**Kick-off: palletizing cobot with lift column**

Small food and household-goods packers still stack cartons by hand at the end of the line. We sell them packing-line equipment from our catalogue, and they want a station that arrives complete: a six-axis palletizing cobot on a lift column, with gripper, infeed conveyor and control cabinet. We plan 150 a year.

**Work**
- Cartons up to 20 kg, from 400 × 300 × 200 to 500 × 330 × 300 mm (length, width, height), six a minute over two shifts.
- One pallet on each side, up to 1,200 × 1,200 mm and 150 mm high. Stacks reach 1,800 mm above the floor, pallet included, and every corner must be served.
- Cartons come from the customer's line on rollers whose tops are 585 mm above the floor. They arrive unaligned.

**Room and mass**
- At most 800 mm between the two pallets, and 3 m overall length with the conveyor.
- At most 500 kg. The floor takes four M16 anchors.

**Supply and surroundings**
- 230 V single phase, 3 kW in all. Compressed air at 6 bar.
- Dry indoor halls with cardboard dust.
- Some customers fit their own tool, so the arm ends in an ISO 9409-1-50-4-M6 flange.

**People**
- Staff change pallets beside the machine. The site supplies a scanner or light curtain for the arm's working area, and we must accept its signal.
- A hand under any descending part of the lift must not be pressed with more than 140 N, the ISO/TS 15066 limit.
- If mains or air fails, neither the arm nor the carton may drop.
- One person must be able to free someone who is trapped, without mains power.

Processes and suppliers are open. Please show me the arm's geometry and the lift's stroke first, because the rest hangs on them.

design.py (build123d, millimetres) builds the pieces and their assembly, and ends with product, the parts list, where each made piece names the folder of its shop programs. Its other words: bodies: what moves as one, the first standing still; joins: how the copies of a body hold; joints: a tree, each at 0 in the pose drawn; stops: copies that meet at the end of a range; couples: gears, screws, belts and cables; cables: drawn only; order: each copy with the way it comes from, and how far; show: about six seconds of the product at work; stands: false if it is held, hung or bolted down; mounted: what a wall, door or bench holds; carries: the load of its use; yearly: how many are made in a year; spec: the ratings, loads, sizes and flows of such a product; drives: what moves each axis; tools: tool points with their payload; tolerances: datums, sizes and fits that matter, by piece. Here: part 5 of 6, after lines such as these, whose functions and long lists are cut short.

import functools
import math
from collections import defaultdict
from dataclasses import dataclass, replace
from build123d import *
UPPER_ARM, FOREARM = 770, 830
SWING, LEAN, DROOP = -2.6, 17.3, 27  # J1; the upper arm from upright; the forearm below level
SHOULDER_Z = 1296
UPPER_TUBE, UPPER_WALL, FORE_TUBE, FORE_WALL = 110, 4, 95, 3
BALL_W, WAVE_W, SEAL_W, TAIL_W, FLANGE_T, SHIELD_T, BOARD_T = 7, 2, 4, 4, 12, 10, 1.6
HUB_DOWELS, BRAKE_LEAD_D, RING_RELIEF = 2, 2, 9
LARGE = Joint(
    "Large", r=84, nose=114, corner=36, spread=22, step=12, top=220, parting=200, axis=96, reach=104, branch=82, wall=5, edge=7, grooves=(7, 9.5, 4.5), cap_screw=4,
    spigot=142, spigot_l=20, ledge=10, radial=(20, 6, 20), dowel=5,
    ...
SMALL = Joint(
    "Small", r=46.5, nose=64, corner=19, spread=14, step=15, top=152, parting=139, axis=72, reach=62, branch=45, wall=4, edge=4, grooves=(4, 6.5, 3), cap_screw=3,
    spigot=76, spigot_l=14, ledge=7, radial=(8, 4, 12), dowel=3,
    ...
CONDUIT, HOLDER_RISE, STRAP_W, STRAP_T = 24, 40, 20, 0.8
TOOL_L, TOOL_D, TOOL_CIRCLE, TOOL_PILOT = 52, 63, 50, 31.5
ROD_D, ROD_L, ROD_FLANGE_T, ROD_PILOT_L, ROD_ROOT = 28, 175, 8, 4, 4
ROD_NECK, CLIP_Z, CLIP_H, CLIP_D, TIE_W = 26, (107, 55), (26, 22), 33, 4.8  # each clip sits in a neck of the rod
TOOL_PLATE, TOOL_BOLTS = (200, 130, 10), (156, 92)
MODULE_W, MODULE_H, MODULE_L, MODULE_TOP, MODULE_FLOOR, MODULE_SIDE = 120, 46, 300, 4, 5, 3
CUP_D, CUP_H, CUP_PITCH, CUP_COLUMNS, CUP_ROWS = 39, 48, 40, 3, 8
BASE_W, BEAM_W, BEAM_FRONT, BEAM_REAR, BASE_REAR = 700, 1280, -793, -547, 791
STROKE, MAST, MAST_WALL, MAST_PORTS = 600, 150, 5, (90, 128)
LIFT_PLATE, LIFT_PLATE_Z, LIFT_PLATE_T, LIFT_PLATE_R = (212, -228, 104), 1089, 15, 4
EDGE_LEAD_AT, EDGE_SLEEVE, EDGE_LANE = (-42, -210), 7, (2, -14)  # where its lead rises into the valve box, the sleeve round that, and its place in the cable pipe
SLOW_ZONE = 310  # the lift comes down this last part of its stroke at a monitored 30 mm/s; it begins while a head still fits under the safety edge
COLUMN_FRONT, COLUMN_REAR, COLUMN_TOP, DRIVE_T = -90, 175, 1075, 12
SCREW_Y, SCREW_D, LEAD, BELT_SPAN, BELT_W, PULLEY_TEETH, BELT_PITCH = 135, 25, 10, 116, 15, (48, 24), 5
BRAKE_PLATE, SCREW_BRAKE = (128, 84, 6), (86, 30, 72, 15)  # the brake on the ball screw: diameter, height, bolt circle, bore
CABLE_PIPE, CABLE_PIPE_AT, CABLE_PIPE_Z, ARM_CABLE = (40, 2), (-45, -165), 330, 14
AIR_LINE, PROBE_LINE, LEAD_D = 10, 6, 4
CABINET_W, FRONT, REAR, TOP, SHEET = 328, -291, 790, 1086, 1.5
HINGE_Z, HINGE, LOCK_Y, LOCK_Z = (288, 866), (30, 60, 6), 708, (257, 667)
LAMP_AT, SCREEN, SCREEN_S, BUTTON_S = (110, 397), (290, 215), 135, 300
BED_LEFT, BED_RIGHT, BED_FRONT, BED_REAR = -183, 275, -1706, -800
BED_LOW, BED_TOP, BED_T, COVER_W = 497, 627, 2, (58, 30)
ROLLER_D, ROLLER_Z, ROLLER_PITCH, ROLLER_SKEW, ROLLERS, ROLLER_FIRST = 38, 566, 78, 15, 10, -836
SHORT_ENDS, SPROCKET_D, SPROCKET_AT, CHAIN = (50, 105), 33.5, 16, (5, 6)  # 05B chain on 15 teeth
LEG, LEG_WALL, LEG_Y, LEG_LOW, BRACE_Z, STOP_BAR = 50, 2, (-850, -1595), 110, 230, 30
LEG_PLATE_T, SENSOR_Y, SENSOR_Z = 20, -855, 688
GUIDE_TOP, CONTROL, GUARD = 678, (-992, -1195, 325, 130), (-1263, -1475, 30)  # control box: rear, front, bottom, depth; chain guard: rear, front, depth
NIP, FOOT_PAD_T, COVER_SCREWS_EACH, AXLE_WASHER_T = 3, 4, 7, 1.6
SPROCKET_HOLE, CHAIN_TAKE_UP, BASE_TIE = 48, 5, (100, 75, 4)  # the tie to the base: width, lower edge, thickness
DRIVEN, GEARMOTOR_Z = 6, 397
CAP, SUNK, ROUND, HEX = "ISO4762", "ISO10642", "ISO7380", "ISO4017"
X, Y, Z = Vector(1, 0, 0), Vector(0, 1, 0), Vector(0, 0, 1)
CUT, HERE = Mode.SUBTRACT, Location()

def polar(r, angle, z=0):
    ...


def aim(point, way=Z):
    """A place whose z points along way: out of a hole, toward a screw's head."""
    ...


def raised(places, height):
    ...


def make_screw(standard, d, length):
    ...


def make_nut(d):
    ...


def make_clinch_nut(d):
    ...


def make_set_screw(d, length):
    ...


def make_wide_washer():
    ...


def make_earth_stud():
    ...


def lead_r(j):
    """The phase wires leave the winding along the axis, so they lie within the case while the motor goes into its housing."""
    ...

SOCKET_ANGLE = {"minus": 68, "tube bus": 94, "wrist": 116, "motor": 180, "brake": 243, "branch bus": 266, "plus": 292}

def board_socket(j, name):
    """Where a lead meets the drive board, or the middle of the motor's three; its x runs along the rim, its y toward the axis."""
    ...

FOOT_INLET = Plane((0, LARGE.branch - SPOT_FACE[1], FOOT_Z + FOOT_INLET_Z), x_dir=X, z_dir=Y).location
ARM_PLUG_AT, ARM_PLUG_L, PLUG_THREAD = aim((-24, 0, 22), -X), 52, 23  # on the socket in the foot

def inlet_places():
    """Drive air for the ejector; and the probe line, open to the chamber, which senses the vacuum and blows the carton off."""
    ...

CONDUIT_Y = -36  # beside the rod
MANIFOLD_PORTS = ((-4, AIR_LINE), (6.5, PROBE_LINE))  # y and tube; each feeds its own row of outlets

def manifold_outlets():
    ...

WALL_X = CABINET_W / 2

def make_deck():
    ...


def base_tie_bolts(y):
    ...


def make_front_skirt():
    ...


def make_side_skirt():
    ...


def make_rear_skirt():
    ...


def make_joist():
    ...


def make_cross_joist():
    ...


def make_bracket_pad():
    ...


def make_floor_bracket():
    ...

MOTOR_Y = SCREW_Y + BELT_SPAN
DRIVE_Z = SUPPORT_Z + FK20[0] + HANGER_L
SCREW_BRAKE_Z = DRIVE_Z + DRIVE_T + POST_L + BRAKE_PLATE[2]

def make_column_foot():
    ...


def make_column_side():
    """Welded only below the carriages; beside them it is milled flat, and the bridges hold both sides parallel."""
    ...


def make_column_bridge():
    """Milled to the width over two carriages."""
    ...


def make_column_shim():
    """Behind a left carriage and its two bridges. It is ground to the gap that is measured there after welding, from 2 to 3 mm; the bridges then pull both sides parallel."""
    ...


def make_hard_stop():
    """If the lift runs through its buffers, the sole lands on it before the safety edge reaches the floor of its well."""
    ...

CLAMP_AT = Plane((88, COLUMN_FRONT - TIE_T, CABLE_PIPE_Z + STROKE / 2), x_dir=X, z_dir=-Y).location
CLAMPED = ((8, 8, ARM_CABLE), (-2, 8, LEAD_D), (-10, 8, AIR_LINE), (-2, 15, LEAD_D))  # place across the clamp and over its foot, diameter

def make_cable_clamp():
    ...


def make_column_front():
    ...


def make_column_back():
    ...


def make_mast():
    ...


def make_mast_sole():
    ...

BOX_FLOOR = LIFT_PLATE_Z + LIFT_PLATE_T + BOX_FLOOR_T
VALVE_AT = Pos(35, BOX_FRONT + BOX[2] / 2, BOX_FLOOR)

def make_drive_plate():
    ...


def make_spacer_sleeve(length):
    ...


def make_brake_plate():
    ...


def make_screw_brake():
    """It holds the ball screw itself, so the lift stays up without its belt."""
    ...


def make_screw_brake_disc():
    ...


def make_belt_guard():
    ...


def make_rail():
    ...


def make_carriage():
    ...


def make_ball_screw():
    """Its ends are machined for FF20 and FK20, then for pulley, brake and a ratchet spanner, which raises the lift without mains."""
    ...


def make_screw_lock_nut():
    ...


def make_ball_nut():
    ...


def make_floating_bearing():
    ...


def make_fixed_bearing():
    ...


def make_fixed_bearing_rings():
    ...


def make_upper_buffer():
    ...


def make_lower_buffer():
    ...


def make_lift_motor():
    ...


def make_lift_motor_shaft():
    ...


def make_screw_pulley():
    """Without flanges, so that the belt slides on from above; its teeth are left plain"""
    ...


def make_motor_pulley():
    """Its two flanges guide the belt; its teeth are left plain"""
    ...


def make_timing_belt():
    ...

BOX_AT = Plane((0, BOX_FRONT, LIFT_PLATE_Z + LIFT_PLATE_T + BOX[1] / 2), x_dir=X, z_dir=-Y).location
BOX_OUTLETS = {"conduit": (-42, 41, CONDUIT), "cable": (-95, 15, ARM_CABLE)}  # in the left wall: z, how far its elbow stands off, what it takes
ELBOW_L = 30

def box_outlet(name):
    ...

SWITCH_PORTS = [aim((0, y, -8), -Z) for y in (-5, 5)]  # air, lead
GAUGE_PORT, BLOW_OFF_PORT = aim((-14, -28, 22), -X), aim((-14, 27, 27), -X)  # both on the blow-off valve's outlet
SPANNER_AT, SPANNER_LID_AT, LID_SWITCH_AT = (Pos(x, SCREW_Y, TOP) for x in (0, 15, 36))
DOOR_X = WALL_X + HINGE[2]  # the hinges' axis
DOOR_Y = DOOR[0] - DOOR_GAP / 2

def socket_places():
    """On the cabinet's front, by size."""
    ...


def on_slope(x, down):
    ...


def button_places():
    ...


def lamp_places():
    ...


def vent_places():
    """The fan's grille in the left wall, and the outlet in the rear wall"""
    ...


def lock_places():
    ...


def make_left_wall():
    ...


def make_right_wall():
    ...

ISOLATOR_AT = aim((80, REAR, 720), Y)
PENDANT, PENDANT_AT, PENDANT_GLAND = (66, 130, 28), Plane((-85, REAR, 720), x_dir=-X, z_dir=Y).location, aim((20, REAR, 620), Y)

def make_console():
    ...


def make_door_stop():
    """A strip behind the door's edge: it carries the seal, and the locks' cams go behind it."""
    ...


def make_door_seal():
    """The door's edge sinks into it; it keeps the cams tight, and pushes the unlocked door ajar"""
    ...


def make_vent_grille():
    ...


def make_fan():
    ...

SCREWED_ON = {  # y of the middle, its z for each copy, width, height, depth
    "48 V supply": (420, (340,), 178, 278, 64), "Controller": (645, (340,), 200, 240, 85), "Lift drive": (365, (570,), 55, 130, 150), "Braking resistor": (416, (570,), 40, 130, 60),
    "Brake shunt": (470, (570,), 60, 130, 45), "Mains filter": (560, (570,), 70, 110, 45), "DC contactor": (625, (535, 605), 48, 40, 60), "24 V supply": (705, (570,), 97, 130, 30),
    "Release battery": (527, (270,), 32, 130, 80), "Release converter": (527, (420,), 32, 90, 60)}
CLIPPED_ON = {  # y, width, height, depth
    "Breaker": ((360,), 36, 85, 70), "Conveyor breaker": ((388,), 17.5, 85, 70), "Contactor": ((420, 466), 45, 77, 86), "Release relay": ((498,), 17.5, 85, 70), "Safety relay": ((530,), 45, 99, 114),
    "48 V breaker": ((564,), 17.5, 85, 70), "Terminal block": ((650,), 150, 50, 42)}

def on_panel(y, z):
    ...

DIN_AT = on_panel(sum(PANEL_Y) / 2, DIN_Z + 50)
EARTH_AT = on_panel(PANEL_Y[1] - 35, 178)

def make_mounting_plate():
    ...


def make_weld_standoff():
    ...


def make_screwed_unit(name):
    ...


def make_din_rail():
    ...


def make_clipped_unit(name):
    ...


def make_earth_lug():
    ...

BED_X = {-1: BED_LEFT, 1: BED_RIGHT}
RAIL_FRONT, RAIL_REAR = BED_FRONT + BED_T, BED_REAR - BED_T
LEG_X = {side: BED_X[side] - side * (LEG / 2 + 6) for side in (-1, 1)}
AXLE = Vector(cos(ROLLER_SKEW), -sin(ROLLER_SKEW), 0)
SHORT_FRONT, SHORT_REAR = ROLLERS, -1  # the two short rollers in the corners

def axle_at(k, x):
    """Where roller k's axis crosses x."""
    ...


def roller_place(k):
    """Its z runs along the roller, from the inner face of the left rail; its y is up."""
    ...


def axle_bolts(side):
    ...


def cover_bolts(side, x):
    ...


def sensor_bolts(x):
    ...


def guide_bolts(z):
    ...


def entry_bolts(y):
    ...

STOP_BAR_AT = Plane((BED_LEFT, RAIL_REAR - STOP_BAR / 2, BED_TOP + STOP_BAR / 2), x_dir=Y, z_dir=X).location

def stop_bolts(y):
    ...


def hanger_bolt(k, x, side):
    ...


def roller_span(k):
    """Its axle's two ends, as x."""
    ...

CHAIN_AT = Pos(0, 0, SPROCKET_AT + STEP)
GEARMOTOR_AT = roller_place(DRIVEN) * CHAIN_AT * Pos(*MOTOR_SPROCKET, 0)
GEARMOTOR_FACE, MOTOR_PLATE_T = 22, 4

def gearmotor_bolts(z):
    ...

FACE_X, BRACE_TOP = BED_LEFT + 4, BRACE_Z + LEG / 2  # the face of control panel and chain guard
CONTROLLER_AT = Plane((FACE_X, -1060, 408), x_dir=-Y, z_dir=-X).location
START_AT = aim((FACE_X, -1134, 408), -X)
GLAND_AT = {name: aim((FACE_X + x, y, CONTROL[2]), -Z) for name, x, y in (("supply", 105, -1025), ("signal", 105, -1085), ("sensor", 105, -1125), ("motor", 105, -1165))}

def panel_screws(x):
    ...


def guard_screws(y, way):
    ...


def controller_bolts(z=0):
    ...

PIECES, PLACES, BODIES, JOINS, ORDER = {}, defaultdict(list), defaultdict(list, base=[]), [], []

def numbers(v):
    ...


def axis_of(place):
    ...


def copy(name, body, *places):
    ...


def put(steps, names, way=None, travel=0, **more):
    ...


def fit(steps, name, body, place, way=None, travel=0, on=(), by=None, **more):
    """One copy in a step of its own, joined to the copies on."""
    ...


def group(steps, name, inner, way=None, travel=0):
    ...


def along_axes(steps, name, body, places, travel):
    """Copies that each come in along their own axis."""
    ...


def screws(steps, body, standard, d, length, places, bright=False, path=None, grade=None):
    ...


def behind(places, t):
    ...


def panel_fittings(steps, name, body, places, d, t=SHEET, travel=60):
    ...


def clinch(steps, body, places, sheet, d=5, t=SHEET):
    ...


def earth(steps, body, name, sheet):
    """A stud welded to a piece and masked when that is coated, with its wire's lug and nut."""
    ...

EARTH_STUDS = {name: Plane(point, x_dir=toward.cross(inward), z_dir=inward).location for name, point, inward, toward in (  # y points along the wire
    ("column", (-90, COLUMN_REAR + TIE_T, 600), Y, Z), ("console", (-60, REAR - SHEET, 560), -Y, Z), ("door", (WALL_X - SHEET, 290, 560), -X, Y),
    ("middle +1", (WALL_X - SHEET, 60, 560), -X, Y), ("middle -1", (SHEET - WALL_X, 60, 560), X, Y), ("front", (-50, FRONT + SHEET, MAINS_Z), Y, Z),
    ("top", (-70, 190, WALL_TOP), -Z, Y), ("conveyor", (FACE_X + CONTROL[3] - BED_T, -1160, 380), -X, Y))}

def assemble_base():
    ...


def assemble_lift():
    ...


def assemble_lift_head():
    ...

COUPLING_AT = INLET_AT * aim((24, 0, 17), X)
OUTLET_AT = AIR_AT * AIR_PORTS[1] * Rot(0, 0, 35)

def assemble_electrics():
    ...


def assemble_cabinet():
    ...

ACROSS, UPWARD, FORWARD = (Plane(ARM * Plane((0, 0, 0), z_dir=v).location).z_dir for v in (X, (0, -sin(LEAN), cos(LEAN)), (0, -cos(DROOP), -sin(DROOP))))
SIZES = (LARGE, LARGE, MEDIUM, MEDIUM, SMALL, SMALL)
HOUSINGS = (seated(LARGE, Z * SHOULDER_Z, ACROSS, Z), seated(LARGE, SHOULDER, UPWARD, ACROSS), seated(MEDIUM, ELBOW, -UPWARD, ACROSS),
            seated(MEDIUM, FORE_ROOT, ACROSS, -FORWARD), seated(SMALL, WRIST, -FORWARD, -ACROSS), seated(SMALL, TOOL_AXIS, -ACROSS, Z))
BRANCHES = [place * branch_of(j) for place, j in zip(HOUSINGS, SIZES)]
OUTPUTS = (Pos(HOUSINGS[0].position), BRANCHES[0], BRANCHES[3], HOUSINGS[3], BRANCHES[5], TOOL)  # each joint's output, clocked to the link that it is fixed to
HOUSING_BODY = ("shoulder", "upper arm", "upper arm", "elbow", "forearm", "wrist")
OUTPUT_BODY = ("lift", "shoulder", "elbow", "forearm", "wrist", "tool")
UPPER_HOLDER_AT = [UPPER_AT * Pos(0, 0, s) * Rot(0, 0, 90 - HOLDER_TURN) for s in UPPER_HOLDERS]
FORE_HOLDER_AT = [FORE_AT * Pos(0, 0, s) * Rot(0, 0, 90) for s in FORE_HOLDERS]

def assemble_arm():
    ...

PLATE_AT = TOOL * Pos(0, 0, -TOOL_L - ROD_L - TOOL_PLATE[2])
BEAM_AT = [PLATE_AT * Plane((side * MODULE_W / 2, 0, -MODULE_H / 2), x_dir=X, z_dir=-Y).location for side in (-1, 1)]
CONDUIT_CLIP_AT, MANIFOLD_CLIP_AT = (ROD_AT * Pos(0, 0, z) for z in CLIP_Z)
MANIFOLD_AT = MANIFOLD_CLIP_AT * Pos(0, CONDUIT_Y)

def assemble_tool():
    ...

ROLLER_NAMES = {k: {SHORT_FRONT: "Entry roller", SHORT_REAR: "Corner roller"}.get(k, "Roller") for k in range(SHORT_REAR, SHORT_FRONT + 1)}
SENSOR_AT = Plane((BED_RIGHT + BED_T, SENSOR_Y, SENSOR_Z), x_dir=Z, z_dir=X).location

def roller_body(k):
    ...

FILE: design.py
def assemble_conveyor():
    steps, feet = [], [(LEG_X[side], y) for side in (-1, 1) for y in LEG_Y]
    legs, braces = [], []
    for side in (-1, 1):
        frame = []
        brace = fit(frame, "Long brace", "base", Plane((LEG_X[side], LEG_Y[1] + LEG / 2, BRACE_Z), x_dir=X, z_dir=Y).location)
        pair = [fit(frame, "Leg", "base", Pos(LEG_X[side], y, LEG_LOW), X * side, 60, brace, "weld") for y in LEG_Y]
        for y, leg in zip(LEG_Y, pair):
            fit(frame, "Leg plate", "base", Pos(LEG_X[side], y, LEG_LOW), -Z, 10, leg, "weld")
        fit(frame, "Left rail" if side < 0 else "Right rail", "base", HERE, Z, 10, pair, "weld")
        group(steps, f"conveyor side {side:+}", frame, *((X, 60) if side > 0 else ()))
        legs.append(pair)
        braces.append(brace)
        if side < 0:
            across = [fit(steps, "Cross brace", "base", Plane((LEG_X[-1] + LEG / 2, y, BRACE_Z), x_dir=Y, z_dir=X).location, X, 20, leg, "weld") for y, leg in zip(LEG_Y, pair)]
    JOINS.extend([a, b, "weld"] for a, b in zip(across, legs[1]))
    rails = ["Left rail-1", "Right rail-1"]
    entry = fit(steps, "Entry plate", "base", HERE, -Y, 10, rails, "weld")
    for name, rail in zip(("Left rail end", "Right rail end"), rails):
        fit(steps, name, "base", HERE, -Y, 10, [rail, entry], "weld")
    stop = fit(steps, "Stop plate", "base", HERE, Y, 10, rails, "weld")
    fit(steps, "Entry infill", "base", HERE, Z, 80, entry, "weld")
    fit(steps, "Stop infill", "base", HERE, Z, 100, stop, "weld")
    fit(steps, "Chain apron", "base", HERE, -Z, 60, rails[0], "weld")
    fit(steps, "Entry stiffener", "base", HERE, -Z, 40)
    screws(steps, "base", ROUND, 4, 6, entry_bolts(BED_FRONT))
    fit(steps, "Base tie", "base", HERE, -Z, 20, across[0], "weld")
    fit(steps, "Motor plate", "base", GEARMOTOR_AT, X, 80, braces[0], "weld")
    for y in (GUARD[0] - BED_T - MOTOR_PLATE_T, GUARD[1] + BED_T):
        fit(steps, "Guard post", "base", Pos(0, y), -X, 40, [braces[0], rails[0]], "weld")
    box = []
    walls = fit(box, "Control box", "base", HERE)
    clinch(box, "base", panel_screws(FACE_X + BED_T), walls, 4, BED_T)
    earth(box, "base", "conveyor", walls)
    fit(box, "Control box floor", "base", HERE, -Z, 10, walls, "weld")
    fit(box, "Control box roof", "base", HERE, Z, 10, [walls, rails[0]], "weld")
    group(steps, "control box", box, -X, 140)
    for place, nut in zip(GLAND_AT.values(), behind(GLAND_AT.values(), BED_T)):
        fit(steps, "Cable gland", "base", place, -Z, 12)
        fit(steps, "Nut M16", "base", nut, path=[[0, 0, 20], [-CONTROL[3], sum(CONTROL[:2]) / 2 - nut.position.Y, 0]])
    clinch(steps, "base", sensor_bolts(BED_RIGHT), rails[1], 4, BED_T)
    along_axes(steps, "Lock nut", "base", behind([Pos(*foot, LEG_LOW) for foot in feet], LEG_PLATE_T), 10)
    for foot in feet:
        put(steps, copy("Levelling foot", "base", Pos(*foot)) + copy("Foot pad", "base", Pos(*foot)), -Z, 65)
    put(steps, copy("Gearmotor", "base", GEARMOTOR_AT) + copy("Gearmotor shaft", "conveyor", GEARMOTOR_AT), AXLE, 35)
    screws(steps, "base", CAP, 5, 80, [GEARMOTOR_AT * p for p in gearmotor_bolts(GEARMOTOR_FACE + 70)])
    along_axes(steps, "Nut M5", "base", behind([GEARMOTOR_AT * p for p in gearmotor_bolts(GEARMOTOR_FACE)], MOTOR_PLATE_T), 8)
    for k, name in ROLLER_NAMES.items():
        place, aside = roller_place(k), {0: -5, ROLLERS - 1: 5}.get(k)  # the first and the last slide in under their infills
        pair = copy(name + " axle", "base", place) + copy(name, roller_body(k), place)
        put(steps, pair, path=[[0, aside, 0], [0, 0, 120]]) if aside else put(steps, pair, Z, 120)
    along_axes(steps, "Axle washer", "base", axle_bolts(-1) + axle_bolts(1), 5)
    screws(steps, "base", HEX, 6, 12, raised(axle_bolts(-1) + axle_bolts(1), AXLE_WASHER_T))
    for k, x, side in ((SHORT_FRONT, SHORT_ENDS[0], 1), (SHORT_REAR, SHORT_ENDS[1], -1)):  # from below
        put(steps, copy("Hexagon bolt M6x12", "base", hanger_bolt(k, x, side)), path=[[14 * side, 0, 0], [0, 0, -120]])
    for k in range(ROLLERS):
        fit(steps, "Motor chain" if k == DRIVEN else "Roller chain", "base", roller_place(k) * CHAIN_AT, in_place="wound")
    fit(steps, "Chain guard", "base", HERE, -X, 40)
    screws(steps, "base", ROUND, 4, 6, guard_screws(GUARD[0], 1) + guard_screws(GUARD[1], -1))
    for side, name in ((-1, "Left cover"), (1, "Right cover")):
        cover = []
        clinch(cover, "base", cover_bolts(side, BED_X[side] - side * BED_T) + guide_bolts(BED_TOP) * (side > 0), fit(cover, name, "base", HERE), 4, BED_T)
        group(steps, name.lower(), cover, Z, 110)
        screws(steps, "base", ROUND, 4, 6, cover_bolts(side, BED_X[side]))
    fit(steps, "Side guide", "base", HERE, Z, 10)
    screws(steps, "base", ROUND, 4, 6, guide_bolts(BED_TOP + BED_T))
    bar = []
    tube = fit(bar, "Stop bar", "base", STOP_BAR_AT)
    JOINS.extend([nut, tube, "crimp"] for nut in along_axes(bar, "Rivet nut", "base", stop_bolts(RAIL_REAR), 15))
    for z, way in ((0, -Z), (BED_RIGHT - BED_LEFT, Z)):
        end = STOP_BAR_AT * aim((0, 0, z), way)
        fit(bar, "End cap", "base", end, axis_of(end), 15, tube, "press")
    group(steps, "stop bar", bar, Z, 40)
    screws(steps, "base", ROUND, 4, 12, stop_bolts(BED_REAR))
    panel = []
    clinch(panel, "base", [CONTROLLER_AT * p for p in controller_bolts()], fit(panel, "Control panel", "base", HERE), 4, BED_T)
    fit(panel, "Speed controller", "base", CONTROLLER_AT, -X, 100)
    screws(panel, "base", ROUND, 4, 8, [CONTROLLER_AT * p for p in controller_bolts(4)])
    panel_fittings(panel, "Conveyor switch", "base", [START_AT], 22, BED_T, 35)
    group(steps, "control panel", panel, -X, 100)
    screws(steps, "base", ROUND, 4, 8, panel_screws(FACE_X))
    sensor = []
    fit(sensor, "Sensor bracket", "base", HERE)
    panel_fittings(sensor, "Carton sensor", "base", [SENSOR_AT], 16, BED_T, 20)
    group(steps, "carton sensor", sensor, X, 20)
    screws(steps, "base", ROUND, 4, 6, sensor_bolts(BED_RIGHT + BED_T))
    group(ORDER, "conveyor", steps, -Y, 300)
    screws(ORDER, "base", HEX, 8, 12, base_tie_bolts(BEAM_FRONT - BASE_TIE[2]))


for assemble in (assemble_base, assemble_lift, assemble_electrics, assemble_cabinet, assemble_lift_head, assemble_arm, assemble_tool, assemble_conveyor):
    assemble()


# ================================================================ Cables and hoses
# 230 V, 16 A: mains plug, isolator, breaker, filter; then through both contactors to the 48 V supply, the lift drive and, by a 2 A breaker,
#   the conveyor's keyed socket, and past them to the 24 V supply. The controller keeps the sum of the drives under 3 kW.
# Earth: from the mains plug to the front shell and the mounting plate; from the earth terminals on its rail to every other panel, the door and the column.
# 48 V, 40 A: supply of 62 A, electronic 40 A breaker, both DC contactors, terminal block with the brake shunt; then by the arm cable and its 45 A plug to J1.
#   The controller slows the arm so that it never draws more than 40 A, or 1.9 kW; the breaker trips above 50 A. A red and a black wire of 6 mm2 go on from board to board
#   as far as J4; a 20 A fuse on that board feeds the wrist's wires of 2.5 mm2. The lug that comes and the lug that goes share one screw terminal.
# 24 V, 6.5 A: supply to the terminal block: controller, safety relay, fan and the release battery's charger.
#   The green cable is the CAN bus from the controller to the boards, with the run line and a brake release line for each joint. The controller and J6's board each end it with 120 ohm.
# J1 to J6: the joint's drive board feeds its motor (three orange wires) and its brake (blue lead), and reads both encoder rings by the chips on its underside: the motor's optically, the output's magnetically.
#   At their peak the motors draw 51, 36 and 15 A; their lugs lie on screw terminals of 85 A (M4) or, in the wrist, 50 A (M3).
# Lift: the lift drive feeds the motor and its brake by one cable, the brake on the ball screw by a second, and reads the encoder by a third.
#   It burns the energy of lowering in its braking resistor; the controller commands it. Its safety card holds lowering to 30 mm/s within the slow zone, by the motor's encoder.
#   The safety edge under the lift plate has a lead of its own, by valve box, pipe and hanging loop, to the safety relay; pressed, or with a broken wire, it starts the stop below.
#   The lift then halts within the edge's overtravel, and rises 20 mm to free the hand before the delayed outputs open; until the reset, the card lets it go no lower.
# Stop, category 1: the stop button, the safety edge and the guard socket (scanner, light curtain or further stop buttons) go to the safety relay, in two channels each. Its instant outputs tell
#   the controller and the lift drive, which ramp every axis down within its gear's peak torque in 0.5 s at most, into the brake shunt, and set the brakes at standstill.
#   After 0.8 s its delayed outputs open the run line, which shuts off the gate and brake supply on every board, both DC contactors, both mains contactors and
#   the lift drive's safe torque off. It closes again only on the reset button, and only if all four mirror contacts have closed. The bistable valve keeps the vacuum.
#   Only a loss of power sets the brakes at speed.
#   The switch under the spanner's lid lies in both channels of the stop button, so the drives stay off while the ball screw can be turned by hand.
# Brake release, without mains or drives: the release battery feeds the pendant through the mirror contacts of both DC contactors, so only while those are open.
#   Its key selects one axis, and its button frees that brake while it is held: a joint's with 48 V from the converter, by its own line and a diode on its board,
#   or the lift's two with 24 V, by diode terminals. The button also closes the release relay across the arm's 48 V pair, so a loaded joint drives its shorted motor
#   and sinks at under 10 degrees a second; the idle lift drive shorts its motor likewise.
# Controller: screen, two buttons, two lamps, both valves, vacuum switch, and the front sockets for pallet sensors and conveyor.
# Conveyor: 230 V and a signal cable go through glands into the control box. The controller's 24 V run signal passes the green switch, which stays on when pushed, to the speed controller,
#   which feeds the gear motor; the carton sensor reports by the same cable, and the controller stops the rollers for each pick.
# Air: yellow hose, slide valve, air unit, valve block, then inside the conduit to the manifold and the two ejectors. If the air fails, their non-return valves shut the beams.
#   A 6 mm probe line leads from both beams back to the vacuum switch, which confirms grip and release; the blow-off valve lets the carton go through the same line.
# A cable is drawn as one line with all its cores, and the tubes inside the conduit are not drawn again

CABLES = []
JACKET, RED_WIRE, BUS_WIRE, GREY_WIRE, EARTH_WIRE, AIR_TUBE = "black rubber", "#c0281e plastic", "#2f9e44 plastic", "grey plastic", "#9cb82a plastic", "#2a7fd0 plastic"


def cable(d, finish, stops):
    """Stops are (body, point) or (body, point, direction); without one, the cable runs evenly through the point."""
    points = [Vector(stop[1]) for stop in stops]
    legs = [(b - a).normalized() for a, b in zip(points, points[1:])]
    even = lambda a, b: Vector(a.X + b.X, a.Y + b.Y, (a.Z + b.Z) * (a.Z * b.Z > 0.002))  # level where it lies or turns over
    ways = [Vector(stop[2]) if len(stop) > 2 else even(a, b) for stop, a, b in zip(stops, legs[:1] + legs, legs + legs[-1:])]
    CABLES.append({"d": d, "finish": finish, "through": [[stop[0], numbers(point), numbers(way.normalized())] for stop, point, way in zip(stops, points, ways)]})


def via(body, *points, at=HERE):
    return [(body, (at * Pos(point)).position) for point in points]


def leaving(body, place):
    return [(body, place.position, axis_of(place))]


def entering(body, place):
    return backward(leaving(body, place))


def backward(stops):
    return [(*stop[:2], *(-way for way in stop[2:])) for stop in stops[::-1]]


# ---- Inside the arm; wire 0 is plus, 1 minus, 2 the bus with the run and release lines
# The leads are threaded one by one as the joints are coupled: a 48 V wire with its ring lugs on (8 wide; 6 in the wrist's tube), the bus with its crimped contacts,
# which are pushed into their keyed plug afterwards. Each is drawn from its terminal or plug, and lugs, their screws and plugs are left out

SIGNAL_PLUG_H, LEAD_RISE = 7.5, 3


def lane(j, wire, z):
    return polar(0.6 * j.wire, 150 - 120 * wire, z)


def over_board(k, socket, other, d, height=0):
    """From a socket to another point, where the wire goes down: sideways from a lug of that height, or in an arch out of a signal plug."""
    at, body = HOUSINGS[k], HOUSING_BODY[k]
    span, bend = Vector(other.X - socket.position.X, other.Y - socket.position.Y), 3 * d
    way, top = span.normalized(), socket.position + Z * (height + LEAD_RISE if height else SIGNAL_PLUG_H + bend)
    stops = [aim(top - Z * LEAD_RISE, way)] if height else [aim(top - Z * bend), aim(top + way * min(bend, span.length / 2), way)]
    if span.length > bend * len(stops) + 1:
        stops.append(aim(top + span - way * bend, way))
    return [stop for place in (*stops, aim(top + span - Z * bend, -Z)) for stop in leaving(body, at * place)]


def from_board(k, end, wire, other):
    j = SIZES[k]
    if wire == 2:
        return over_board(k, board_socket(j, f"{end} bus"), other, j.bus[0])
    fused = end == "tube" and SIZES[k + 1].wire < j.wire
    return over_board(k, board_socket(j, "minus" if wire else "wrist" if fused else "plus"), other, j.wire, j.terminal[1])


def tube_way(k, wire):
    j = SIZES[k]
    through = leaving(HOUSING_BODY[k], HOUSINGS[k] * aim(lane(j, wire, j.brake_top), -Z)) + leaving(OUTPUT_BODY[k], OUTPUTS[k] * aim(lane(j, wire, j.lips[0]), -Z))
    return from_board(k, "tube", wire, lane(j, wire, 0)) + through


def branch_way(k, wire):
    j, body = SIZES[k], HOUSING_BODY[k]
    gap = polar((j.board_d / 2 + j.r - j.wall) / 2, (-21, 22, -29)[wire], j.board_z - 3)
    over_ring = (j.r - 5, gap.Y * 0.4, j.axis + 0.26 * j.r)
    return from_board(k, "branch", wire, gap) + leaving(body, HOUSINGS[k] * aim(gap, -Z)) + via(body, over_ring, at=HOUSINGS[k]) + leaving(body, BRANCHES[k] * Pos(lane(j, wire, -j.web)))


def phase_way(k, n):
    """From the winding, out of the shield's notch and under the heat bridge, up through the nose, and along its lug to its terminal."""
    j, bend = SIZES[k], 3 * SIZES[k].phase
    (row, pitch, front), (_, height, length) = j.inverter, j.terminal
    r, low, high = row + front + length, j.case_end - 3 + bend, j.board_z + BOARD_T + height
    near, far = n * (j.phase + 0.5), n * pitch
    up = Vector(0, far - near, high - low).normalized()
    stops = ((lead_r(j), near, low - bend, Z), (lead_r(j) + bend, near, low, X), (r, near, low, X), (*(Vector(r + bend, near, low) + up * bend), up),
             (*(Vector(r + bend, far, high) - up * bend), up), (r, far, high, -X), (r - length, far, high, -X))
    return [stop for *point, way in stops for stop in leaving(HOUSING_BODY[k], HOUSINGS[k] * Rot(0, 0, SOCKET_ANGLE["motor"]) * aim(point, way))]


for wire, finish in enumerate((RED_WIRE, JACKET, BUS_WIRE)):
    feed = leaving("lift", OUTPUTS[0] * FOOT_INLET * aim(lane(LARGE, wire, -10), -Z)) + leaving("lift", OUTPUTS[0] * Pos(lane(LARGE, wire, -LARGE.spigot_l)))
    ways = (feed, tube_way(0, wire), branch_way(0, wire), tube_way(1, wire), branch_way(1, wire), branch_way(2, wire),
            tube_way(2, wire), branch_way(3, wire), tube_way(3, wire), branch_way(4, wire), tube_way(4, wire), branch_way(5, wire))
    for j, out, home in zip(SIZES, ways[::2], ways[1::2]):
        cable(j.bus[0] if wire == 2 else j.wire, finish, out + backward(home))

for k, j in enumerate(SIZES):
    for n in (-1, 0, 1):
        cable(j.phase, "#e8792b plastic", phase_way(k, n))
    way = polar(1, SOCKET_ANGLE["brake"])
    beside = way * (j.board_d / 2 + 5) + Z * j.board_z
    cable(BRAKE_LEAD_D, "#2a55c0 plastic", over_board(k, board_socket(j, "brake"), beside, BRAKE_LEAD_D) + leaving(HOUSING_BODY[k], HOUSINGS[k] * aim(beside - Z * 3, -Z))
          + entering(HOUSING_BODY[k], HOUSINGS[k] * aim(way * j.brake[0] / 2 + Z * (j.brake_top - 7), way)))


# ---- Inside the cabinet

def terminal(name, across=0, up=0, which=0):
    """A place on the face of one of the units on the mounting plate."""
    if name in SCREWED_ON:
        y, heights, _, height, depth = SCREWED_ON[name]
        return on_panel(y, heights[which]) * Pos(across, up * (height / 2 - 10), depth)
    places, _, height, depth = CLIPPED_ON[name]
    return on_panel(places[which], DIN_AT.position.Z) * Pos(across, up * 0.38 * height, 0.7 * depth)


def patch(d, finish, start, end, x):
    """From one unit to another, in an arch that stands out to x."""
    span = end.position - start.position
    top = start.position + span / 2
    cable(d, finish, leaving("base", start) + [("base", (x, top.Y, top.Z), (0, span.Y, span.Z))] + entering("base", end))


def feeder(d, finish, start, points, end):
    cable(d, finish, leaving("base", start) + via("base", *points) + entering("base", end))


def inner_end(place, depth):
    return behind([place], depth)[0]

for d, finish, start, end, x in (
        (8, JACKET, terminal("Breaker", 0, -1), terminal("Mains filter", -15, 1), 40),
        (8, JACKET, terminal("Mains filter", 15, 1), terminal("Contactor", -10, -1), 10),
        (6, JACKET, terminal("Mains filter", 15, -1), terminal("24 V supply", -25, -1), -50),
        (8, JACKET, terminal("Contactor", -10, 1), terminal("Contactor", 10, 1, 1), -40),
        (8, JACKET, terminal("Contactor", 10, -1, 1), terminal("48 V supply", 15, 1), 0),
        (6, JACKET, terminal("Contactor", -4, -1, 1), terminal("Lift drive", 10, 1), 70),
        (6, JACKET, terminal("Contactor", -16, -1, 1), terminal("Conveyor breaker", 0, 1), 15),
        (6, RED_WIRE, terminal("48 V supply", 75, 1), terminal("48 V breaker", 0, -1), 30),
        (6, RED_WIRE, terminal("48 V breaker", 0, 1), terminal("DC contactor", -14, -1), 25),
        (6, RED_WIRE, terminal("DC contactor", -14, 1), terminal("DC contactor", -14, -1, 1), -55),
        (6, RED_WIRE, terminal("DC contactor", -14, 1, 1), terminal("Terminal block", -60, -1), -45),
        (6, JACKET, terminal("48 V supply", 60, 1), terminal("Terminal block", -48, -1), 55),
        (6, GREY_WIRE, terminal("Terminal block", -70, -1), terminal("Brake shunt", 15, 1), 0),
        (6, JACKET, terminal("Lift drive", 20, -1), terminal("Braking resistor", 8, 1), 60),
        (5, GREY_WIRE, terminal("24 V supply", 25, 1), terminal("Terminal block", 60, -1), -60),
        (5, GREY_WIRE, terminal("Terminal block", 0, -1), terminal("Controller", 0, 1), -10),
        (4, GREY_WIRE, terminal("Terminal block", -30, 1), terminal("Safety relay", 12, 1), -20),
        (4, GREY_WIRE, terminal("Safety relay", -12, 1), terminal("Contactor", -12, 1, 1), -20),
        (4, GREY_WIRE, terminal("Safety relay", -12, -1), terminal("Contactor", 12, -1), -15),
        (4, GREY_WIRE, terminal("Safety relay", 16, -1), terminal("DC contactor", 14, 1, 1), -15),
        (4, GREY_WIRE, terminal("Safety relay", 8, -1), terminal("DC contactor", 14, 1), 0),
        (4, GREY_WIRE, terminal("Safety relay", 0, -1), terminal("Controller", -30, 1), 20),
        (4, GREY_WIRE, terminal("Safety relay", -18, -1), terminal("Lift drive", -10, 1), 55),
        (4, BUS_WIRE, terminal("Safety relay", 18, 1), terminal("Terminal block", -42, 1), -35),
        (4, GREY_WIRE, terminal("Terminal block", 20, -1), terminal("Release battery", 8, 1), 35),
        (4, GREY_WIRE, terminal("Release battery", -8, 1), terminal("Release converter", -8, -1), -35),
        (4, GREY_WIRE, terminal("Release converter", 0, 1), terminal("Terminal block", -10, -1), -20),
        (4, GREY_WIRE, terminal("Terminal block", -35, -1), terminal("DC contactor", 0, 1, 1), -50),
        (4, GREY_WIRE, terminal("Terminal block", -20, 1), terminal("Release relay", 4, 1), 10),
        (8, JACKET, terminal("Terminal block", -66, -1), terminal("Release relay", 0, -1), 20),
        (4, GREY_WIRE, terminal("Terminal block", -28, -1), terminal("Lift drive", 0, 1), 90),
        (5, BUS_WIRE, terminal("Controller", -85, 1), terminal("Lift drive", 12, -1), 75),
        (5, BUS_WIRE, terminal("Controller", -20, 1), terminal("Terminal block", -20, -1), 5)):
    patch(d, finish, start, end, x)

SIDE_X, MAINS_END = WALL_X - 17, inner_end(socket_places()["mains"][0], 18)  # the cables pass between column and wall
along_deck = lambda x, z: [(x, COLUMN_FRONT - 60, z), (x, 50, z), (x, COLUMN_REAR + 40, z)]
feeder(10, JACKET, MAINS_END, [*along_deck(-SIDE_X, 185), (-60, 310, 175), (60, 560, 200), (90, 670, 450), (82, 675, 660)], inner_end(ISOLATOR_AT, 55))
feeder(8, JACKET, ISOLATOR_AT * aim((0, 0, -45), Y) * Pos(0, 0, 11), [(70, 640, 840), (20, 420, 820)], terminal("Breaker", 0, 1))
feeder(4, EARTH_WIRE, MAINS_END * Pos(7, 0), [*along_deck(-SIDE_X, 200), (-70, 320, 192), (-40, 600, 185), (-100, 728, 195)], EARTH_AT * Pos(0, 15, 2))
for name, points, end in (
        ("front", [(-62, -255, 250), (-95, -225, 215)], MAINS_END * Pos(0, 7)),
        ("conveyor", [(-62, -1110, 388)], CONTROLLER_AT * aim((12, -15, -90), -Z)),
        ("console", [(-50, 775, 700), (-50, 745, 772)], terminal("Terminal block", 70, 1)),
        ("door", [(138, 352, 520), (122, 375, 430), (112, 415, 395), (104, 455, 430), (98, 485, 590), (70, 560, 690), (-20, 695, 762)], terminal("Terminal block", 60, 1)),  # its loop lets the door fold back
        ("middle +1", [(148, 215, 590), (105, 400, 660), (20, 660, 750)], terminal("Terminal block", 50, 1)),
        ("middle -1", [(-146, 215, 600), (-60, 300, 670), (40, 400, 690), (10, 640, 752)], terminal("Terminal block", 40, 1)),
        ("column", [(-88, 215, 675), (-50, 305, 690), (48, 405, 700), (15, 620, 760)], terminal("Terminal block", 20, 1)),
        ("top", [(-60, 300, 1030), (-30, 520, 900), (-35, 645, 790)], terminal("Terminal block", 10, 1))):
    cable(4, EARTH_WIRE, leaving("door" if name == "door" else "base", EARTH_STUDS[name] * aim((0, 20, 2.5), Y)) + via("base", *points) + entering("base", end))
feeder(4, GREY_WIRE, terminal("Safety relay", 0, 1), [(20, 560, 800), (95, 660, 800)], inner_end(button_places()[0], 45))
feeder(4, GREY_WIRE, terminal("Safety relay", -6, 1), [(-10, 550, 820), (0, 680, 825)], inner_end(button_places()[1], 30))  # reset
feeder(4, GREY_WIRE, terminal("Safety relay", 6, 1), [(40, 450, 860), (75, 330, 950), (60, 205, 1015)], inner_end(LID_SWITCH_AT, 30))
cable(7, JACKET, leaving("base", terminal("Terminal block", 45, -1)) + via("base", (-30, 700, 690)) + [stop for s in (-20, 28) for stop in leaving("base", PENDANT_GLAND * Pos(0, 0, s))]
      + via("base", (10, REAR + 65, 520), (-35, REAR + 35, 440), (-82, REAR + 16, 520)) + entering("base", PENDANT_AT * aim((0, -PENDANT[1] / 2 - 20, PENDANT[2] / 2), -Y)))
for n, place in enumerate(button_places()[2:], 1):
    feeder(4, GREY_WIRE, terminal("Controller", 40 + 12 * n, 1), [(-5, 690 + 10 * n, 520), (place.position.X / 2, 690 + 10 * n, 810)], inner_end(place, 30))
feeder(6, GREY_WIRE, terminal("Controller", 20, 1), [(15, 660, 520), (15, 590, 880)], inner_end(on_slope(0, SCREEN_S), 40))
for n, place in enumerate(lamp_places()):
    feeder(4, GREY_WIRE, terminal("Controller", -40 - 12 * n, 1), [(45 + 40 * n, 590, 520), (60 + 40 * n, 500, 820), (place.position.X * 0.8, LAMP_AT[1] + 15, 980)], inner_end(place, 30))
feeder(4, GREY_WIRE, terminal("Terminal block", 30, 1), [(-70, 640, 840), (-90, 420, 900)], vent_places()[0] * aim((-57, -30, -SHEET - 25), -Z))
for d, across, z, x in ((8, -12, DRIVE_Z - 115, 90), (6, 4, DRIVE_Z - 140, 70)):
    feeder(d, "#e8792b plastic" if d == 8 else BUS_WIRE, terminal("Lift drive", across, -1), [(x, 355, 600), (x - 40, 345, z - 40)], aim((0, MOTOR_Y + 52, z), Y))
feeder(4, "#2a55c0 plastic", terminal("Lift drive", -20, 1), [(50, 335, 720), (40, 330, 940), (10, 280, SCREW_BRAKE_Z + 20)], aim((0, SCREW_Y + SCREW_BRAKE[0] / 2, SCREW_BRAKE_Z + 20), Y))
for size, depth in (("long", 16), ("conveyor", 16), ("short", 14)):
    for n, place in enumerate(socket_places()[size]):
        x, z = math.copysign(SIDE_X, place.position.X), place.position.Z - 40
        if size == "conveyor":
            feeder(6, JACKET, inner_end(place, depth), [*along_deck(x, z), (20, 300, 420), (70, 410, 640)], terminal("Conveyor breaker", 0, -1))
        elif (size, n) == ("long", 0):  # the guard socket
            feeder(4, GREY_WIRE, inner_end(place, depth), [*along_deck(x * 0.96, z), (30, 310, 470), (85, 480, 700)], terminal("Safety relay", 6, 1))
        else:
            end = terminal("Controller", 15 * n - (90 if size == "short" else -10), -1)
            feeder(4, GREY_WIRE, inner_end(place, depth), [*along_deck(x * 0.96, z), (20 + 8 * n, 330, z), (8 * n, end.position.Y - 50, end.position.Z + 10)], end)

# ---- To the lift: a hanging loop from the clamp on the column to the cable pipe, and up that into the valve box

VALVE_PORTS = [VALVE_AT * aim((-2, y, 22), -X) for y in (-12, 12)]
beside_column = lambda x, z: via("base", (x, COLUMN_REAR + 20, z), (x, COLUMN_FRONT + 20, z), (x - 14, COLUMN_FRONT - 20, z - 25))


def lift_loop(n, x, y):
    clamp = CLAMP_AT * Pos(CLAMPED[n][0], 0, CLAMPED[n][1])
    return [("base", clamp.position + Z * 30, -Z), ("base", clamp.position - Z * 30, -Z), *[("lift", (CABLE_PIPE_AT[0] + x, CABLE_PIPE_AT[1] + y, z), Z) for z in (CABLE_PIPE_Z, LIFT_PLATE_Z)]]


def through_elbow(name, up=0):
    place, stand_off = BOX_AT * box_outlet(name), BOX_OUTLETS[name][1]
    return leaving("lift", place * Pos(0, up, -14)) + leaving("lift", place * aim((-ELBOW_L, up, stand_off), -X))


cable(ARM_CABLE, JACKET, leaving("base", terminal("Terminal block", -55, 1)) + via("base", (60, 480, 790), (120, 300, 785)) + beside_column(SIDE_X - 5, 780) + lift_loop(0, -2, 3) + through_elbow("cable")
      + via("lift", (-104, -20, 1143), (-122, 56, 1151)) + entering("lift", OUTPUTS[0] * FOOT_INLET * ARM_PLUG_AT * Pos(0, 0, ARM_PLUG_L)))
valve_lead = leaving("base", terminal("Controller", -70, 1)) + via("base", (95, 500, 540), (125, 300, 740)) + beside_column(SIDE_X - 5, 750) + lift_loop(1, 7, 4)
cable(LEAD_D, GREY_WIRE, valve_lead + via("lift", (-20, -120, BOX_FLOOR + 34)) + entering("lift", VALVE_AT * aim((-11, 48, 22), -X)))
cable(LEAD_D, GREY_WIRE, leaving("base", terminal("Safety relay", -18, 1)) + via("base", (60, 470, 820), (120, 300, 810)) + beside_column(SIDE_X - 5, 805) + lift_loop(3, *EDGE_LANE)
      + leaving("lift", Pos(*CABLE_PIPE_AT, BOX_FLOOR + 2) * Pos(*EDGE_LANE)) + entering("lift", Pos(*EDGE_LEAD_AT, BOX_FLOOR + 1)))  # the safety edge
cable(LEAD_D, GREY_WIRE, leaving("lift", VALVE_AT * aim((-11, 55, 29), -X)) + via("lift", (3, -130, BOX_FLOOR + 39), (0, -190, BOX_FLOOR + 36)) + entering("lift", BOX_AT * SWITCH_PORTS[1]))
cable(4, AIR_TUBE, leaving("lift", VALVE_AT * GAUGE_PORT) + entering("lift", BOX_AT * SWITCH_PORTS[0]))
cable(AIR_LINE, AIR_TUBE, leaving("base", OUTLET_AT * aim((10, 0, 17), X)) + entering("base", socket_places()["air"][0]) + via("base", (82, -235, 580), (80, -165, 735)) + lift_loop(2, 3, -5)
      + via("lift", (-38, -170, BOX_FLOOR + 8), (-8, -174, BOX_FLOOR + 26)) + entering("lift", VALVE_PORTS[0]))
cable(AIR_LINE, AIR_TUBE, leaving("lift", VALVE_PORTS[1]) + via("lift", (-15, -165, BOX_FLOOR + 34)) + through_elbow("conduit", -3))
cable(PROBE_LINE, AIR_TUBE, leaving("lift", VALVE_AT * BLOW_OFF_PORT * Pos(0, 0, -8)) + via("lift", (-15, -150, BOX_FLOOR + 41)) + through_elbow("conduit", 5))


# ---- Outside

def through_holder(body, place, tube):
    return leaving(body, place * Pos(tube / 2 + HOLDER_RISE, 0))


SHOULDER_LOOP = ((154, 160, 1120), (292, 182, 1150), (310, 161, 1282), (245, 85, 1411))
ELBOW_LOOP = ((240, -140, 1925), (310, -225, 1915), (350, -290, 1860), (358, -368, 1812), (335, -425, 1845), (270, -432, 1940), (170, -410, 2045), (60, -392, 2068))
WRIST_LOOP = ((-23, -1077, 1737), (61, -1151, 1702), (141, -1131, 1652), (152, -1072, 1594), (128, -1025, 1534))
cable(CONDUIT, JACKET, through_elbow("conduit")[1:] + via("lift", (-124, -20, 1124), (-112, 78, 1124), (0, 126, 1122)) + via("shoulder", *SHOULDER_LOOP[:3]) + via("upper arm", SHOULDER_LOOP[3])
      + [stop for place in UPPER_HOLDER_AT for stop in through_holder("upper arm", place, UPPER_TUBE)] + via("upper arm", *ELBOW_LOOP[:3]) + via("elbow", *ELBOW_LOOP[3:])
      + [stop for place in FORE_HOLDER_AT for stop in through_holder("forearm", place, FORE_TUBE)] + via("forearm", (-30, -976, 1761), *WRIST_LOOP[:2]) + via("wrist", *WRIST_LOOP[2:])
      + entering("tool", CONDUIT_CLIP_AT * Pos(0, CONDUIT_Y, CLIP_H[0])) + entering("tool", CONDUIT_CLIP_AT * Pos(0, CONDUIT_Y, -6)))
for y, d in MANIFOLD_PORTS:
    cable(d, "white plastic", entering("tool", CONDUIT_CLIP_AT * Pos(0, CONDUIT_Y + y, -6)) + entering("tool", MANIFOLD_AT * Pos(0, y, 12)))
for n, outlet in enumerate(manifold_outlets()):
    side, fitting, lag = (-1, 1)[n // 2], BEAM_AT[n // 2] * inlet_places()[n % 2], 14 * (n % 2)
    loop = [(side * (x - spread * lag), y + lag, z) for x, spread, y, z in ((80, 0, -52, 32), (166, 1.5, -72, 66), (130, 1.2, -112, 114), (68, 0.3, -136, 80))]
    cable(6, "clear", leaving("tool", MANIFOLD_AT * outlet * Pos(0, 0, -10)) + via("tool", *loop, at=PLATE_AT * Pos(0, 0, -TOOL_PLATE[2])) + entering("tool", fitting * Pos(0, 0, 8)))

cable(16, "#f0c81a rubber", leaving("base", COUPLING_AT * Pos(0, 0, 90)) + via("base", (-160, -530, 270), (-245, -720, 180), (-400, -920, 140), (-590, -1020, 55), (-840, -1095, 8), (-1120, -1290, 8)))
front_lead = lambda size, n, out: socket_places()[size][n] * Pos(0, 0, out)
feeder(10, JACKET, front_lead("mains", 0, 46), [(-100, -440, 151), (-105, -795, 152), (-108, -828, 105), (-105, -890, 5), (-230, -960, 5)], aim((-340, -930, 5), X))
feeder(4, JACKET, inner_end(START_AT, 30), [(-95, -1130, 420), (-68, -1105, 425)], CONTROLLER_AT * aim((14, 15, -90), -Z))
for d, gland, start, points, pin_at in (
        (6, "supply", front_lead("conveyor", 0, 34), [(-80, -400, 330), (-40, -520, 149), (-35, -760, 149), (-45, -900, 175), (-68, -1005, 235)], (-16, -25)),
        (5, "signal", front_lead("short", 2, 8), [(-80, -380, 215), (-55, -520, 148), (-50, -760, 148), (-58, -930, 170), (-70, -1060, 230)], (16, -25)),
        (4, "sensor", SENSOR_AT * aim((-15, 0, 18), -X), [(296, -845, 605), (290, -880, 470), (150, -1040, 300), (-30, -1120, 262)], (16, 0)),
        (7, "motor", GEARMOTOR_AT * aim((0, 62, GEARMOTOR_FACE + 125), Y), [(-30, -1330, 492), (-20, -1260, 420), (-35, -1205, 272)], (0, 25))):
    inside = entering("base", GLAND_AT[gland] * Pos(0, 0, 25)) + entering("base", GLAND_AT[gland] * Pos(0, 0, -12))
    cable(d, JACKET, leaving("base", start) + via("base", *points) + inside + entering("base", CONTROLLER_AT * aim((*pin_at, -90), -Z)))

# ================================================================ Motion

def hinge(name, on, moves, at, axis, span=None, **more):
    return {"name": name, "type": "hinge", "on": on, "moves": moves, "at": numbers(at), "axis": numbers(axis), **({"range": numbers(span)} if span else {}), **more}


LINKS = ("lift", "shoulder", "upper arm", "elbow", "forearm", "wrist", "tool")
AXES = (Z, ACROSS, ACROSS, FORWARD, ACROSS, Z)
LIMITS = (175, 120, 160, 175, 175, 175)  # each way from the centre line, upright or straight
POSE = (SWING, LEAN, 90 + DROOP - LEAN, 0, 90 - DROOP, -SWING)
JOINTS = [{"name": "lift", "type": "slide", "on": "base", "moves": "lift", "at": [0, 0, LIFT_PLATE_Z], "axis": [0, 0, 1], "range": [0, STROKE]}]
JOINTS += [hinge(f"J{k + 1}", LINKS[k], LINKS[k + 1], HOUSINGS[k].position, AXES[k], (-LIMITS[k] - POSE[k], LIMITS[k] - POSE[k])) for k in range(6)]
JOINTS += [hinge(f"J{k + 1} rotor", HOUSING_BODY[k], f"J{k + 1} rotor", HOUSINGS[k].position, AXES[k]) for k in range(6)]
JOINTS += [hinge("ball screw", "base", "ball screw", (0, SCREW_Y, DRIVE_Z), Z), hinge("lift motor", "base", "lift motor", (0, MOTOR_Y, DRIVE_Z), Z)]
JOINTS += [hinge("door", "base", "door", (DOOR_X, DOOR_Y, HINGE_Z[0]), -Z, (0, 180), after={"lower lock": 90, "upper lock": 90}, holds_by="hand")]
# A lock's stops at 0 and 90 degrees and its friction lie inside it, and are not drawn
JOINTS += [hinge(lock, "door", lock, place.position, X, holds_by=[f"Lock body-{n}", f"Lock spindle-{n}"]) for n, lock, place in zip((1, 2), ("lower lock", "upper lock"), lock_places())]
JOINTS += [hinge("conveyor", "base", "conveyor", GEARMOTOR_AT.position, -AXLE)]
JOINTS += [hinge(roller_body(k), "base", roller_body(k), axle_at(k, roller_span(k)[1] - 20), -AXLE) for k in ROLLER_NAMES]


def of_joint(k, name):
    return f"{SIZES[k].name} {name}-{k % 2 + 1}"


def roller_copy(k):
    return f"Roller-{k + 1}" if k < ROLLERS else "Entry roller-1"


def chain_copy(k):
    return "Motor chain-1" if k == DRIVEN else f"Roller chain-{k + (k < DRIVEN)}"


COUPLES = [{"follows": f"J{k + 1} rotor", "drive": f"J{k + 1}", "ratio": j.gear[1] * (1 if k < 2 else -1), "between": [of_joint(k, "wave generator"), of_joint(k, "flexspline")], "unit": True} for k, j in enumerate(SIZES)]
COUPLES += [{"follows": "ball screw", "drive": "lift", "ratio": -360 / LEAD, "between": ["Ball screw-1", "Ball nut-1"], "unit": True},
            {"follows": "lift motor", "drive": "ball screw", "between": ["Motor pulley-1", "Screw pulley-1"], "belt": "Timing belt-1"},
            {"follows": roller_body(DRIVEN), "drive": "conveyor", "between": [roller_copy(DRIVEN), "Gearmotor shaft-1"], "belt": "Motor chain-1"}]
for k in range(ROLLERS):  # each chain passes the drive on, away from the driven roller
    driver, follower = (k, k + 1) if k >= DRIVEN else (k + 1, k)
    COUPLES.append({"follows": roller_body(follower), "drive": roller_body(driver), "between": [roller_copy(follower), roller_copy(driver)], "belt": chain_copy(k)})

DRIVES = [{"joint": "lift", "by": ["Lift motor-1", "Lift motor shaft-1"], "rated": 2600, "peak": 7000, "speed": 250, "brake": True}]
DRIVES += [{"joint": f"J{k + 1}", "by": [of_joint(k, "stator"), of_joint(k, "rotor")], "rated": j.rating[0], "peak": j.rating[1], "speed": j.rating[2], "brake": True} for k, j in enumerate(SIZES)]
DRIVES += [{"joint": "conveyor", "by": ["Gearmotor-1", "Gearmotor shaft-1"], "rated": 6, "peak": 9, "speed": 840}]
PAYLOAD, PICK_HEIGHT = 20, TOOL_L + ROD_L + TOOL_PLATE[2] + MODULE_H + CUP_H


def reaching(swing, out, height, lift=0, roll=0):
    """Joint values that hold the gripper level and square to the base, so far out from J1 and so high."""
    rise = height + PICK_HEIGHT + SMALL.axis - SHOULDER_Z - lift
    span = math.hypot(out, rise)
    bend = 180 - math.degrees(math.acos((UPPER_ARM ** 2 + FOREARM ** 2 - span ** 2) / (2 * UPPER_ARM * FOREARM)))
    lean = math.degrees(math.atan2(out, rise) - math.acos((UPPER_ARM ** 2 + span ** 2 - FOREARM ** 2) / (2 * UPPER_ARM * span)))
    values = (swing, lean, bend, roll, 180 - lean - bend, -swing)
    return {"lift": lift, **{f"J{k + 1}": round(value - POSE[k], 1) for k, value in enumerate(values)}}


SHOW = [
    {"move": {**reaching(-6, 980, 830), "conveyor": 720}, "seconds": 1.2},
    {"move": reaching(-6, 980, 1150), "seconds": 0.6},
    {"move": reaching(70, 1350, 1850, STROKE), "seconds": 2.4},
    {"move": reaching(70, 1350, 1650, STROKE), "seconds": 0.6},
    {"move": reaching(55, 950, 1900, STROKE, 25), "seconds": 0.7},
    {"move": {"lift": SLOW_ZONE, **dict.fromkeys(("J1", "J2", "J3", "J4", "J5", "J6"), 0)}, "seconds": 2.4}]

if __name__ == "__main__":
    assembly = Compound(children=[
        *[at * make_deck() for at in PLACES["Deck"]],  # Deck
        *[at * make_joist() for at in PLACES["Joist"]],  # Joist
        *[at * make_cross_joist() for at in PLACES["Cross joist"]],  # Cross joist
        *[at * make_front_skirt() for at in PLACES["Front skirt"]],  # Front skirt
        *[at * make_side_skirt() for at in PLACES["Side skirt"]],  # Side skirt
        *[at * make_rear_skirt() for at in PLACES["Rear skirt"]],  # Rear skirt
        *[at * make_bracket_pad() for at in PLACES["Bracket pad"]],  # Bracket pad
        *[at * make_floor_bracket() for at in PLACES["Floor bracket"]],  # Floor bracket
        *[at * make_screw(CAP, 10, 16) for at in PLACES["Cap screw M10x16"]],  # Cap screw M10x16
        *[at * make_column_foot() for at in PLACES["Column foot"]],  # Column foot
        *[at * make_column_side() for at in PLACES["Column side"]],  # Column side
        *[at * make_hard_stop() for at in PLACES["Hard stop"]],  # Hard stop
        *[at * make_column_front() for at in PLACES["Column front"]],  # Column front
        *[at * make_column_back() for at in PLACES["Column back"]],  # Column back
        *[at * make_earth_stud() for at in PLACES["Earth stud"]],  # Earth stud
        *[at * make_earth_lug() for at in PLACES["Earth lug"]],  # Earth lug
        *[at * make_nut(4) for at in PLACES["Nut M4"]],  # Nut M4
        *[at * make_screw(CAP, 10, 25) for at in PLACES["Cap screw M10x25"]],  # Cap screw M10x25
        *[at * make_cable_clamp() for at in PLACES["Cable clamp"]],  # Cable clamp
        *[at * make_screw(CAP, 5, 25) for at in PLACES["Cap screw M5x25"]],  # Cap screw M5x25
        *[at * make_floating_bearing() for at in PLACES["Floating bearing"]],  # Floating bearing
        *[at * make_screw(CAP, 6, 16) for at in PLACES["Cap screw M6x16"]],  # Cap screw M6x16
        *[at * make_lower_buffer() for at in PLACES["Lower buffer"]],  # Lower buffer
        *[at * make_mast() for at in PLACES["Mast"]],  # Mast
        *[at * make_rail() for at in PLACES["Rail"]],  # Rail
        *[at * make_screw(CAP, 6, 25) for at in PLACES["Cap screw M6x25"]],  # Cap screw M6x25
        *[at * make_mast_sole() for at in PLACES["Mast sole"]],  # Mast sole
        *[at * make_screw(CAP, 10, 35) for at in PLACES["Cap screw M10x35"]],  # Cap screw M10x35
        *[at * make_ball_screw() for at in PLACES["Ball screw"]],  # Ball screw
        *[at * make_ball_nut() for at in PLACES["Ball nut"]],  # Ball nut
        *[at * make_upper_buffer() for at in PLACES["Upper buffer"]],  # Upper buffer
        *[at * make_fixed_bearing() for at in PLACES["Fixed bearing"]],  # Fixed bearing
        *[at * make_fixed_bearing_rings() for at in PLACES["Fixed bearing rings"]],  # Fixed bearing rings
        *[at * make_screw_lock_nut() for at in PLACES["Screw lock nut"]],  # Screw lock nut
        *[at * make_carriage() for at in PLACES["Carriage"]],  # Carriage
        *[at * make_column_bridge() for at in PLACES["Column bridge"]],  # Column bridge
        *[at * make_column_shim() for at in PLACES["Column shim"]],  # Column shim
        *[at * make_screw(CAP, 6, 20) for at in PLACES["Cap screw M6x20"]],  # Cap screw M6x20
        *[at * make_screw(CAP, 6, 18) for at in PLACES["Cap screw M6x18"]],  # Cap screw M6x18
        *[at * make_drive_plate() for at in PLACES["Drive plate"]],  # Drive plate
        *[at * make_lift_motor() for at in PLACES["Lift motor"]],  # Lift motor
        *[at * make_lift_motor_shaft() for at in PLACES["Lift motor shaft"]],  # Lift motor shaft
        *[at * make_motor_pulley() for at in PLACES["Motor pulley"]],  # Motor pulley
        *[at * make_set_screw(5, 8) for at in PLACES["Set screw M5x8"]],  # Set screw M5x8
        *[at * make_wide_washer() for at in PLACES["Wide washer"]],  # Wide washer
        *[at * make_screw(CAP, 5, 30) for at in PLACES["Cap screw M5x30"]],  # Cap screw M5x30
        *[at * make_nut(5) for at in PLACES["Nut M5"]],  # Nut M5
        *[at * make_spacer_sleeve(25) for at in PLACES["Spacer sleeve 25"]],  # Spacer sleeve 25
        *[at * make_screw(CAP, 5, 20) for at in PLACES["Cap screw M5x20"]],  # Cap screw M5x20
        *[at * make_screw(CAP, 6, 50) for at in PLACES["Cap screw M6x50"]],  # Cap screw M6x50
        *[at * make_screw_pulley() for at in PLACES["Screw pulley"]],  # Screw pulley
        *[at * make_timing_belt() for at in PLACES["Timing belt"]],  # Timing belt

        *[at * make_belt_guard() for at in PLACES["Belt guard"]],  # Belt guard
        *[at * make_screw(CAP, 4, 45) for at in PLACES["Cap screw M4x45"]],  # Cap screw M4x45
        *[at * make_spacer_sleeve(40) for at in PLACES["Spacer sleeve 40"]],  # Spacer sleeve 40
        *[at * make_brake_plate() for at in PLACES["Brake plate"]],  # Brake plate
        *[at * make_screw(CAP, 6, 55) for at in PLACES["Cap screw M6x55"]],  # Cap screw M6x55
        *[at * make_screw_brake() for at in PLACES["Screw brake"]],  # Screw brake
        *[at * make_screw_brake_disc() for at in PLACES["Screw brake disc"]],  # Screw brake disc
        *[at * make_screw(CAP, 4, 35) for at in PLACES["Cap screw M4x35"]],  # Cap screw M4x35
        *[at * make_mounting_plate() for at in PLACES["Mounting plate"]],  # Mounting plate
        *[at * make_clinch_nut(4) for at in PLACES["Clinch nut M4"]],  # Clinch nut M4
        *[at * make_screwed_unit("48 V supply") for at in PLACES["48 V supply"]],  # 48 V supply
        *[at * make_screw(ROUND, 4, 8) for at in PLACES["Button screw M4x8"]],  # Button screw M4x8
        *[at * make_screwed_unit("Controller") for at in PLACES["Controller"]],  # Controller
        *[at * make_screwed_unit("Lift drive") for at in PLACES["Lift drive"]],  # Lift drive
        *[at * make_screwed_unit("Braking resistor") for at in PLACES["Braking resistor"]],  # Braking resistor
        *[at * make_screwed_unit("Brake shunt") for at in PLACES["Brake shunt"]],  # Brake shunt
        *[at * make_screwed_unit("Mains filter") for at in PLACES["Mains filter"]],  # Mains filter
        *[at * make_screwed_unit("DC contactor") for at in PLACES["DC contactor"]],  # DC contactor
        *[at * make_screwed_unit("24 V supply") for at in PLACES["24 V supply"]],  # 24 V supply
        *[at * make_screwed_unit("Release battery") for at in PLACES["Release battery"]],  # Release battery
        *[at * make_screwed_unit("Release converter") for at in PLACES["Release converter"]],  # Release converter
        *[at * make_din_rail() for at in PLACES["DIN rail"]],  # DIN rail
        *[at * make_screw(ROUND, 4, 6) for at in PLACES["Button screw M4x6"]],  # Button screw M4x6
        *[at * make_clipped_unit("Breaker") for at in PLACES["Breaker"]],  # Breaker
        *[at * make_clipped_unit("Conveyor breaker") for at in PLACES["Conveyor breaker"]],  # Conveyor breaker
        *[at * make_clipped_unit("Contactor") for at in PLACES["Contactor"]],  # Contactor
        *[at * make_clipped_unit("Release relay") for at in PLACES["Release relay"]],  # Release relay
        *[at * make_clipped_unit("Safety relay") for at in PLACES["Safety relay"]],  # Safety relay
        *[at * make_clipped_unit("48 V breaker") for at in PLACES["48 V breaker"]],  # 48 V breaker
        *[at * make_clipped_unit("Terminal block") for at in PLACES["Terminal block"]],  # Terminal block
        *[at * make_screw(CAP, 6, 12) for at in PLACES["Cap screw M6x12"]],  # Cap screw M6x12
        *[at * make_console() for at in PLACES["Console"]],  # Console
        *[at * make_left_wall() for at in PLACES["Left wall"]],  # Left wall
        *[at * make_weld_standoff() for at in PLACES["Weld standoff"]],  # Weld standoff
        *[at * make_right_wall() for at in PLACES["Right wall"]],  # Right wall
        *[at * make_door_stop() for at in PLACES["Door stop"]],  # Door stop
        *[at * make_door_seal() for at in PLACES["Door seal"]],  # Door seal
        *[at * make_clinch_nut(5) for at in PLACES["Clinch nut M5"]],  # Clinch nut M5
        *[at * make_vent_grille() for at in PLACES["Vent grille"]],  # Vent grille
        *[at * make_fan() for at in PLACES["Fan"]],  # Fan
        *[at * make_screw(CAP, 4, 32) for at in PLACES["Cap screw M4x32"]],  # Cap screw M4x32
        *[at * make_screw(CAP, 4, 6) for at in PLACES["Cap screw M4x6"]],  # Cap screw M4x6
